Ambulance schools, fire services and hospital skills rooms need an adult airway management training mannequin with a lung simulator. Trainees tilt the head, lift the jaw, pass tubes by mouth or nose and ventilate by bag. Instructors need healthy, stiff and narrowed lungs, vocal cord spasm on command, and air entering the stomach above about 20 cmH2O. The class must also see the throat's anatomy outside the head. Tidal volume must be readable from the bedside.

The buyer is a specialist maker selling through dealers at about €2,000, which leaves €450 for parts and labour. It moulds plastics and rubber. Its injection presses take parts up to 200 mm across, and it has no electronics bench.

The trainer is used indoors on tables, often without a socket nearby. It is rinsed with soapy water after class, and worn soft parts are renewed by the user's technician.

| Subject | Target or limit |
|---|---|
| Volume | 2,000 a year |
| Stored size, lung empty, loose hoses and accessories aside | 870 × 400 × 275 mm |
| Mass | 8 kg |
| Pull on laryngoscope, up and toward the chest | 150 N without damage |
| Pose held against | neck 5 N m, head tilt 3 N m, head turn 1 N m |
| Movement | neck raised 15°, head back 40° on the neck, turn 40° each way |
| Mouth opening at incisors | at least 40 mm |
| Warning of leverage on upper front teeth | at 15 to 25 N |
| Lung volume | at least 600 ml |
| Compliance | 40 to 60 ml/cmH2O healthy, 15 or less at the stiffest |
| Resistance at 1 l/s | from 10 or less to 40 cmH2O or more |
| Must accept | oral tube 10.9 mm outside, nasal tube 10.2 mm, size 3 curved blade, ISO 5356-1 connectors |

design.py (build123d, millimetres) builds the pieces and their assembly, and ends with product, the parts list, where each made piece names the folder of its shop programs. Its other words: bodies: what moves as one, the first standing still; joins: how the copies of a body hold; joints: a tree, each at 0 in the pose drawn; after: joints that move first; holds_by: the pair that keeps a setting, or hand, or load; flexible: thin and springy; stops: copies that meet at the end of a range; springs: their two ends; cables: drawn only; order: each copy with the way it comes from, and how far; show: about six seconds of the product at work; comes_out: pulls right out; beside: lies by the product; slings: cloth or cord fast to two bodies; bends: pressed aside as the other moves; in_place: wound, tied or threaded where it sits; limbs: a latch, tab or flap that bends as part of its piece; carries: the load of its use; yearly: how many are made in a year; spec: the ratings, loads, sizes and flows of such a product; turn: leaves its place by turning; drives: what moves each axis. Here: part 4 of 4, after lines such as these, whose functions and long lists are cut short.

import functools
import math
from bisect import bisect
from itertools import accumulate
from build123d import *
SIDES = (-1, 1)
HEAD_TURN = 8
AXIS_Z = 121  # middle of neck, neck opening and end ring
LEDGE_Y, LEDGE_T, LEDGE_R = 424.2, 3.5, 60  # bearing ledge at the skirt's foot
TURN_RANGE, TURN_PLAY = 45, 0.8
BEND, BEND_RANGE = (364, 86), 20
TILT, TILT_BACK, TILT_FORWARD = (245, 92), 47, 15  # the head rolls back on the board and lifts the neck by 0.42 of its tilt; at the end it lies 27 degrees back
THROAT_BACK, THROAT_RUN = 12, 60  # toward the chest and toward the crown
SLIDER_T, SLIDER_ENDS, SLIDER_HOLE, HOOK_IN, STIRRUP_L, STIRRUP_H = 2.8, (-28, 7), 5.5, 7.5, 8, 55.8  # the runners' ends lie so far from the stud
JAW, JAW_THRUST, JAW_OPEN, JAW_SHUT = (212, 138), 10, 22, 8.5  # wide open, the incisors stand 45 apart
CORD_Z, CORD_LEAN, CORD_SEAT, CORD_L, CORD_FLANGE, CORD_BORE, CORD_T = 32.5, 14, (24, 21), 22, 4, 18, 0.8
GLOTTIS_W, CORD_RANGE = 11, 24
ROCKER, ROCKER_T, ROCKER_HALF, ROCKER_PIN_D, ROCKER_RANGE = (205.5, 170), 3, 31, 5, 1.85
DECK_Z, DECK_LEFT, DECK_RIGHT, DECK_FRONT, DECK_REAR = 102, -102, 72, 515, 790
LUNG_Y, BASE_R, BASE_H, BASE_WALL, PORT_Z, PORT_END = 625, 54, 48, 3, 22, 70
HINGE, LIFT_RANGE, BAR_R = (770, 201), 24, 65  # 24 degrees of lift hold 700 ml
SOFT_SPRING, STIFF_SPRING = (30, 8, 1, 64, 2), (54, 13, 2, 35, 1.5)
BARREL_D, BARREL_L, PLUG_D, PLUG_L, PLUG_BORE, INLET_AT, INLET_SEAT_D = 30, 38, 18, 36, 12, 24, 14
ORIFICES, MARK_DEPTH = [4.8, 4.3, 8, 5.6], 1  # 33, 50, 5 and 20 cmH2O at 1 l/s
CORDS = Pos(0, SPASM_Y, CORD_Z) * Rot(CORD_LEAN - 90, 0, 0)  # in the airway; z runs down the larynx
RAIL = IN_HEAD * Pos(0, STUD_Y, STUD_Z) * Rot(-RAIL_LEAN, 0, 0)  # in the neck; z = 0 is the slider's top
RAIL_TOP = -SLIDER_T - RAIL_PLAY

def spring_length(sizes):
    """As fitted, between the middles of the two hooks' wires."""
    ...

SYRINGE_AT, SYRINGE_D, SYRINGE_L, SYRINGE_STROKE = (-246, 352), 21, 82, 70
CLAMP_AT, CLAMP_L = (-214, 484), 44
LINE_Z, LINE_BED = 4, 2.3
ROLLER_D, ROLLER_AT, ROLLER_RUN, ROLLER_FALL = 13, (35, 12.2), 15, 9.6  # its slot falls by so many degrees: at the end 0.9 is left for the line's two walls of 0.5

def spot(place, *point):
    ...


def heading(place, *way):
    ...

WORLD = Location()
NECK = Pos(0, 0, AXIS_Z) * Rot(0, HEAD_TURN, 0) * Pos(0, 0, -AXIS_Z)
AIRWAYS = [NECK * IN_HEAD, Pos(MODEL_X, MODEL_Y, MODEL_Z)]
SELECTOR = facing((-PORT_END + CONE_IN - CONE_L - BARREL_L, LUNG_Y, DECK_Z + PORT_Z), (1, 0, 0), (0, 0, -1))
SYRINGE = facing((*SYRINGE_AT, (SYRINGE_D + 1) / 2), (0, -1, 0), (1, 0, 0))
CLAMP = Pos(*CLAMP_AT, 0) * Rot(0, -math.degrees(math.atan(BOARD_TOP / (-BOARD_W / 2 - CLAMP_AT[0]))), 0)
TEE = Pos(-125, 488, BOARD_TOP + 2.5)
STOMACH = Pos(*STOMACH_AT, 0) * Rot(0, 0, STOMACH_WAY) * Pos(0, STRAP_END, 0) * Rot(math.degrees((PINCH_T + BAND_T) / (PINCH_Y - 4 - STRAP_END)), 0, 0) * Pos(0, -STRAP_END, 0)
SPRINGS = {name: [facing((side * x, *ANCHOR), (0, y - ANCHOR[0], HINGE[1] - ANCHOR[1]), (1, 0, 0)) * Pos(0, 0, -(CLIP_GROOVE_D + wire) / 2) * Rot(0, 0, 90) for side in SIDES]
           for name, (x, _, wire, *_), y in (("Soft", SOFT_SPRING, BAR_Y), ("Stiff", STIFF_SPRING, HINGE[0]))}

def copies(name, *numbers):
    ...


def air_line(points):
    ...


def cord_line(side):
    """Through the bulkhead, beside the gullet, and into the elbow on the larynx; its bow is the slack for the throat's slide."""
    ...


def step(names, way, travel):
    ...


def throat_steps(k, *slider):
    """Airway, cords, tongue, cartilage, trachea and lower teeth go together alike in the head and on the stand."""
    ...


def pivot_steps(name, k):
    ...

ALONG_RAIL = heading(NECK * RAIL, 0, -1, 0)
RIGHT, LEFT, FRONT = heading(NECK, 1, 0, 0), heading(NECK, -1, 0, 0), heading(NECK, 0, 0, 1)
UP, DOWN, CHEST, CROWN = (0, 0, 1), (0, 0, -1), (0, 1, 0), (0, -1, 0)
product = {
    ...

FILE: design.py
    "joins": [
        *[[pad, "Board-1", "glue"] for pad in copies("Board pad", 1, 2, 3, 4, 5, 6)],
        ["Board catch-1", "Board-1", "glue"], *[[dome, "Tooth rocker-1", "glue"] for dome in copies("Snap dome", 1, 2)],
        *[[strip, "Shoulder block-1", "glue"] for strip in copies("Nut strip", 1, 2)],
        *[[insert, "Shoulder block-1", "press"] for insert in copies("Ring insert", 1, 2, 3, 4)],  # knurled, and pressed in hot
        # Every joint inside the neck is a lap, bonded with silicone adhesive at the bench and leak-tested there
        *[[f"{name}-{k}", f"Airway-{k}", "glue"] for k in (1, 2) for name in ("Vocal cords", "Tongue", "Trachea")], ["Palate-1", "Airway-1", "glue"], ["Gullet hose-1", "Airway-1", "glue"],
        ["Left bronchial hose-1", "Trachea-1", "glue"], ["Right bronchial hose-1", "Trachea-1", "glue"],
        *[[f"Cartilage-{k}", f"Airway-{k}", "press"] for k in (1, 2)], *[[elbow, "Airway-1", "press"] for elbow in copies("Line elbow", 1, 2)],
        ["Airway-1", "Throat slider-1", "snap"], ["Airway-2", "Stand-1", "snap"], ["Stand-1", "Board-1", "rests"],
        ["Neck hinge-1", "Neck bracket-1", "press"], ["Head hinge-1", "Skull right-1", "press"],  # knurled pilots, 0.1 tight; the arms carry the torque
        ["Hook tape-1", "Neck cuff-1", "sew"], ["Loop tape-1", "Head skin-1", "sew"], ["Neck cuff-1", "Neck bracket-1", "press"],  # stitches of 5, under the block's rim
        # The lips are bonded through the mouth once the skin is on. The nose is pressed on the ducts' barbs, 0.6 tight
        ["Palate-1", "Head skin-1", "glue"], *[[duct, other, kind] for duct in copies("Nasal duct", 1, 2) for other, kind in (("Palate-1", "glue"), ("Head skin-1", "press"))],
        ["Bellows-1", "Lung base-1", "press"], ["Bellows tie-1", "Bellows-1", "tie"], ["Neck tie-1", "Neck cuff-1", "tie"], ["Inlet spigot-1", "Selector body-1", "glue"],
        ["Selector body-1", "Lung base-1", "press"], ["Luer hub-1", "Syringe barrel-1", "press"],  # standard tapers, wrung together by hand
        *[[name, "Y piece-1", "press"] for name in ("Left bronchial hose-1", "Right bronchial hose-1", "Lung hose-1")], ["Lung hose-1", "Inlet spigot-1", "press"], ["Gullet hose-1", "Stomach valve-1", "press"],
        ["Bellows-1", "Lung plate-1", "glue"],
        *[[name, "Stomach back-1", "glue"] for name in ("Stomach-1", "Strap stud-1", *copies("Strap tab", 1, 2))], ["Stomach spigot-1", "Stomach-1", "glue"], *[[band, bar, "tie"] for band in copies("Pinch band", 1, 2) for bar in copies("Pinch bar", 1, 2)],
    ],
    "joints": [
        {"name": "head turn", "type": "hinge", "on": "frame", "moves": "swivel", "at": [0, LEDGE_Y + LEDGE_T / 2, AXIS_Z], "axis": CHEST, "range": [-TURN_RANGE - HEAD_TURN, TURN_RANGE - HEAD_TURN], "holds_by": ["Friction ring-1", "Swivel keeper-1"]},
        {"name": "neck bend", "type": "hinge", "on": "swivel", "moves": "neck", "at": spot(NECK, 0, *BEND), "axis": LEFT, "range": [0, BEND_RANGE], "holds_by": ["Neck hinge-1", "Neck hinge shaft-1"]},
        # From lying, the tilt itself lifts the neck, whose hinge runs free that way. The cuff's pleats and the throat's slide give way, and pull back with less than the hinge holds
        {"name": "head tilt", "type": "hinge", "on": "neck", "moves": "head", "at": spot(NECK, 0, *TILT), "axis": RIGHT, "range": [-TILT_FORWARD, TILT_BACK], "after": {"neck bend": BEND_RANGE}, "holds_by": ["Head hinge-1", "Head hinge shaft-1"]},
        # The airway draws its slider along as the head tilts
        {"name": "throat", "type": "slide", "on": "neck", "moves": "throat", "at": spot(NECK * RAIL, 0, sum(SLIDER_ENDS) / 2, RAIL_TOP), "axis": ALONG_RAIL, "range": [-THROAT_BACK, THROAT_RUN],
         "after": {"neck bend": BEND_RANGE, "head tilt": TILT_BACK}, "holds_by": "load"},
        # About 30 N at the incisors open it wide. Its heels end the swing, and the skin and the cheeks' pleats draw it back
        {"name": "jaw", "type": "turn-slide", "on": "head", "moves": "jaw", "at": spot(NECK, 0, *JAW), "axis": FRONT, "about": LEFT, "range": {"slide": [0, JAW_THRUST], "turn": [-JAW_SHUT, JAW_OPEN]}, "holds_by": "hand"},
        {"name": "tooth click", "type": "hinge", "on": "head", "moves": "upper teeth", "at": spot(NECK, 0, *ROCKER), "axis": RIGHT, "range": [0, ROCKER_RANGE]},
        {"name": "breath", "type": "hinge", "on": "frame", "moves": "lung plate", "at": [0, *HINGE], "axis": [-1, 0, 0], "range": [0, LIFT_RANGE], "holds_by": "load"},
        {"name": "resistance", "type": "hinge", "on": "frame", "moves": "selector", "at": spot(SELECTOR, 0, 0, INLET_AT), "axis": [1, 0, 0], "holds_by": ["Selector seal-1", "Selector body-1"]},
        # The syringe is drawn to 10 ml off the line; pushed home, it gives about 0.7 bar and shuts the cords, and the clamp keeps them so. Air is the only link between them
        {"name": "syringe", "type": "slide", "on": "frame", "moves": "plunger", "at": spot(SYRINGE, 0, 0, 4), "axis": CROWN, "range": [0, SYRINGE_STROKE], "comes_out": True},
        {"name": "line clamp", "type": "slide", "on": "frame", "moves": "roller", "at": spot(CLAMP, ROLLER_AT[0], 0, ROLLER_AT[1]), "axis": heading(CLAMP * Rot(0, -ROLLER_FALL, 0), -1, 0, 0), "range": [0, ROLLER_RUN], "holds_by": ["Clamp roller-1", "Line clamp-1"]},
    ],
    "stops": [
        *[{"joint": "head turn", "at": side * TURN_RANGE - HEAD_TURN, "between": ["Swivel keeper-1", "End ring-1"]} for side in SIDES],
        *[{"joint": "neck bend", "at": at, "between": ["Neck bone-1", "Neck bracket-1"]} for at in (0, BEND_RANGE)],
        *[{"joint": "head tilt", "at": at, "between": ["Skull left-1", "Neck bone-1"]} for at in (-TILT_FORWARD, TILT_BACK)],
        {"joint": "throat", "at": -THROAT_BACK, "between": ["Throat slider-1", "Neck bone-1"]}, {"joint": "throat", "at": THROAT_RUN, "between": ["Throat slider-1", "Rail screw-1"]},
        {"joint": "jaw.turn", "at": JAW_OPEN, "between": ["Jaw-1", "Skull left-1"]},
        {"joint": "tooth click", "at": 0, "between": ["Tooth rocker-1", "Skull left-1"]},
        *[{"joint": "breath", "at": at, "between": ["Spring bar-1", "Scale cheek-1"]} for at in (0, LIFT_RANGE)],
    ],
    # The soft pieces that are fast to two links and fold between them. The airway is also bonded to the palate, which is clamped to the upper teeth
    "slings": [
        ["Head skin-1", "head", "swivel"], ["Airway-1", "jaw", "throat"], ["Palate-1", "head", "throat"], ["Bellows-1", "frame", "lung plate"],
        *[[name, "throat", "frame"] for name in ("Left bronchial hose-1", "Right bronchial hose-1", "Gullet hose-1")],
    ],
    "limbs": [
        {"name": f"{name} cord", "of": "Vocal cords-1", "box": [[min(side * 1.5, side * 8), -CORD_BORE / 2, -2], [max(side * 1.5, side * 8), 1, 2]],
         "at": spot(AIRWAYS[0] * CORDS, side * 1.5, -CORD_BORE / 2, 0), "axis": heading(AIRWAYS[0] * CORDS, 0, 0, side), "range": [0, CORD_RANGE], "holds_by": "load"}
        for name, side in (("left", -1), ("right", 1))
    ],
    "bends": [
        ["Snap dome-1", "Skull left-1"], ["Snap dome-2", "Skull right-1"], ["Head skin-1", "Shoulder block-1"], ["Palate-1", "Upper teeth-1"], ["Palate-1", "Lower teeth-1"],
        ["Palate-1", "Jaw-1"], ["Airway-1", "Neck bracket-1"],  # the shutting jaw folds the pleats; the bracket's web lifts the gullet's end as the neck bends
        ["Head skin-1", "Jaw-1"], ["Head skin-1", "Airway-1"],  # the jaw and the floor of the mouth on it push the chin out
        ["Head skin-1", "Upper teeth-1"], ["Head skin-1", "Tooth rocker-1"],
    ],
    "springs": [{"copy": f"{name} spring-{k}", "from": ["frame", spot(place, 0, 0, 0)], "to": [body, spot(place, 0, 0, spring_length(sizes))]}
                for name, sizes, body in (("Soft", SOFT_SPRING, "lung plate"), ("Stiff", STIFF_SPRING, "frame")) for k, place in enumerate(SPRINGS[name], 1)],
    # Hands and air move every axis: there is no motor, supply or circuit. The only lines are the air lines from the syringe to the cords.
    "drives": [],
    "cables": [
        air_line([("frame", SYRINGE, (0, 0, -20), (0, 0, -1)), ("frame", WORLD, (-240, 440, 3), (0.15, 1, 0)), ("frame", CLAMP, (0, 0, LINE_Z), (1, 0, 0)), ("frame", CLAMP, (CLAMP_L, 0, LINE_Z), (1, 0, 0)), ("frame", TEE, (-6, 0, 0), (1, 0, 0))]),
        air_line([("frame", TEE, (6, 0, 0), (1, 0, 0)), ("frame", WORLD, (-70, 494, 22), (1, 0.1, 0.6)), ("frame", WORLD, (-32, 488, 92), (0.2, -0.7, 1)), *cord_line(-1)]),
        air_line([("frame", TEE, (0, 6, 0), (0, 1, 0)), ("frame", WORLD, (-104, 508, 14), (1, 0, 0.1)), ("frame", WORLD, (-30, 502, 66), (0.6, -0.1, 1)), ("frame", WORLD, (4, 474, 126), (0.6, -1, 0.2)), *cord_line(1)]),
    ],
    # The stomach lies apart; for use, its spigot goes into the side port of the valve.
    "beside": ["Stomach-1", "Stomach back-1", *copies("Strap tab", 1, 2), "Strap stud-1", "Stomach spigot-1", *copies("Pinch bar", 1, 2), *copies("Pinch band", 1, 2)],
    "order": [
        {"group": "throat", "steps": [
            *throat_steps(1, step("Throat slider-1", CHEST, 75)), step("Jaw-1", FRONT, 110), step(copies("Jaw screw", 1, 2), CHEST, 20), step("Line elbow-1", LEFT, 15), step("Line elbow-2", RIGHT, 15),
            step("Gullet hose-1", CHEST, 20), step(["Left bronchial hose-1", "Right bronchial hose-1"], CHEST, 25)]},
        {"group": "palate", "steps": [
            {"put": ["Palate-1"]}, step("Upper teeth-1", CHEST, 30), step("Tooth rocker-1", CROWN, 20), step(copies("Rocker screw", 1, 2), CROWN, 20), step(copies("Snap dome", 1, 2), CROWN, 10),
            step("Nasal duct-1", CROWN, 20), step("Nasal duct-2", CROWN, 20)]},
        {"group": "cuff", "steps": [{"put": ["Neck cuff-1"]}, {"put": ["Hook tape-1", "Loop tape-1"], "in_place": "wound"}]},
        {"group": "head", "steps": [
            {"put": ["Neck bone-1"]}, {"put": ["@throat"], "path": [[round(106 * v, 2) for v in ALONG_RAIL], [round(40 * v, 2) for v in FRONT]]}, step("Rail screw-1", RIGHT, 20), step("@palate", CROWN, 50),
            step("Skull left-1", LEFT, 90), step("Skull right-1", RIGHT, 90), step(copies("Skull screw", 1, 2, 3), RIGHT, 90),
            *(step(f"Pin {name}-{k}", way, 20) for k, way in ((1, LEFT), (2, RIGHT)) for name in ("washer", "screw")),
            *pivot_steps("Head", 2), step("Neck bracket-1", CHEST, 80), *pivot_steps("Neck", 1), step("@cuff", CHEST, 70), {"put": ["Neck tie-1"], "in_place": "tied"}, step("Head skin-1", CROWN, 380)]},
        {"group": "block", "steps": [{"put": ["Shoulder block-1"]}, step(copies("Ring insert", 1, 2, 3, 4), CHEST, 10), {"put": copies("Nut strip", 1, 2), "path": [[0, 0, 80], [0, 80, 0]]}]},
        {"group": "throat model", "steps": [*throat_steps(2), step(copies("Teeth washer", 1, 2), CHEST, 10), step(copies("Teeth screw", 1, 2), CHEST, 20), step("Stand-1", DOWN, 30)]},
        {"group": "selector", "steps": [{"put": ["Selector body-1"]}, step("Inlet spigot-1", CHEST, 10)]},
        {"group": "plug", "steps": [{"put": ["Selector plug-1"]}, step("Selector seal-1", (1, 0, 0), 30)]},
        {"group": "lung", "steps": [
            {"put": ["Lung chassis-1"]}, step("Lung base-1", UP, 20), step(copies("Base screw", 1, 2, 3), DOWN, 20), step("Bellows-1", UP, 20), {"put": ["Bellows tie-1"], "in_place": "tied"}, step("Lung plate-1", UP, 30),
            step(["Scale cheek-1"], (-1, 0, 0), 30), step(["Plain cheek-1"], (1, 0, 0), 30), step(copies("Cheek screw", 1, 2, 3, 4), UP, 15), step(copies("Cheek nut", 1, 2, 3, 4), DOWN, 15),
            step("Spring bar-1", (1, 0, 0), 140), step(copies("Clip", 3, 4), DOWN, 10), step(copies("Lung axle", 1, 2), (1, 0, 0), 140), step(copies("Clip", 1, 2, 5, 6), UP, 10), step(copies("Soft spring", 1, 2), CHEST, 100),
            step("Stiff spring-1", (-1, 0, 0), 30), step("Stiff spring-2", (1, 0, 0), 30), step("@selector", (-1, 0, 0), 25), step("@plug", (-1, 0, 0), 45), step("Selector screw-1", CROWN, 10)]},
        {"put": ["Board-1"]}, step(copies("Board pad", 1, 2, 3, 4, 5, 6), DOWN, 10), step("Board catch-1", UP, 10), step(copies("Block foot", 1, 2), UP, 10),
        step("@block", UP, 20), step(copies("Foot screw", 1, 2, 3, 4), DOWN, 40),
        step("End ring-1", CHEST, 65), step(copies("Ring screw", 1, 2, 3, 4), CHEST, 15),
        step("@head", CROWN, 110), step("Friction ring-1", CHEST, 65), step("Swivel keeper-1", CHEST, 65), step(copies("Keeper screw", 1, 2, 3, 4), CHEST, 70),
        step("Y piece-1", CHEST, 20),
        step(copies("Lung foot", 1, 2, 3, 4), UP, 10), step(copies("Lung foot screw", 1, 2, 3, 4), DOWN, 20), step("@lung", CHEST, 200), step(copies("Leg screw", 1, 2, 3, 4), UP, 15),
        step("Lung hose-1", CHEST, 40), step(["Stomach valve-1", "Valve cap-1"], CROWN, 20), step("@throat model", UP, 20), step("Line tee-1", UP, 10), step(["Line clamp-1", "Clamp roller-1"], UP, 10),
        step(["Syringe barrel-1", "Syringe plunger-1"], UP, 10), step("Luer hub-1", CHEST, 15),
        step("Stomach back-1", UP, 10), step([*copies("Strap tab", 1, 2), "Strap stud-1"], UP, 10), step("Stomach-1", UP, 10), step("Stomach spigot-1", heading(STOMACH, 0, 1, 0), 20), step("Pinch bar-1", heading(STOMACH, 1, 0, 0), 60), step("Pinch bar-2", UP, 10), {"put": copies("Pinch band", 1, 2), "in_place": "wound"},
    ],
    "show": [
        {"move": {"head turn": -HEAD_TURN, "neck bend": 14, "head tilt": -9, "throat": -7}, "seconds": 0.8},
        {"move": {"neck bend": 8, "head tilt": 10, "throat": 16, "syringe": 35}, "seconds": 0.8},
        {"move": {"jaw.slide": 2, "jaw.turn": 7}, "seconds": 0.7},
        {"move": {"tooth click": ROCKER_RANGE}, "seconds": 0.2},
        {"move": {"tooth click": 0, "breath": 20}, "seconds": 0.9},
        {"move": {"breath": 0, "resistance": 180}, "seconds": 0.8},
        {"move": {"syringe": 0, "left cord": CORD_RANGE, "right cord": CORD_RANGE, "jaw.slide": 0, "jaw.turn": 0}, "seconds": 0.6},
        {"move": {"line clamp": ROLLER_RUN, "neck bend": 0, "head tilt": 0, "throat": 0, "head turn": -40}, "seconds": 0.9},
        {"move": {"line clamp": 0, "left cord": 0, "right cord": 0, "head turn": 0, "resistance": 0}, "seconds": 0.7},
    ],
    "carries": [{"on": ["Jaw-1"], "newtons": 150, "way": [0, 0.6, 0.8]}],
    "spec": {
        "grams": 7500,
        "size": [None, None, 245],
        "flows": [{"of": "air", "bar": 0.06, "in": spot(NECK, 0, 230, 230), "out": [0, LUNG_Y, DECK_Z + BASE_H], "open": {"resistance": 0}, "bore": ORIFICES[0]}],
        "loads": [{"joint": "neck bend", "newton_metres": 5}, {"joint": "head tilt", "newton_metres": 3}, {"joint": "head turn", "newton_metres": 1}],
    },
}
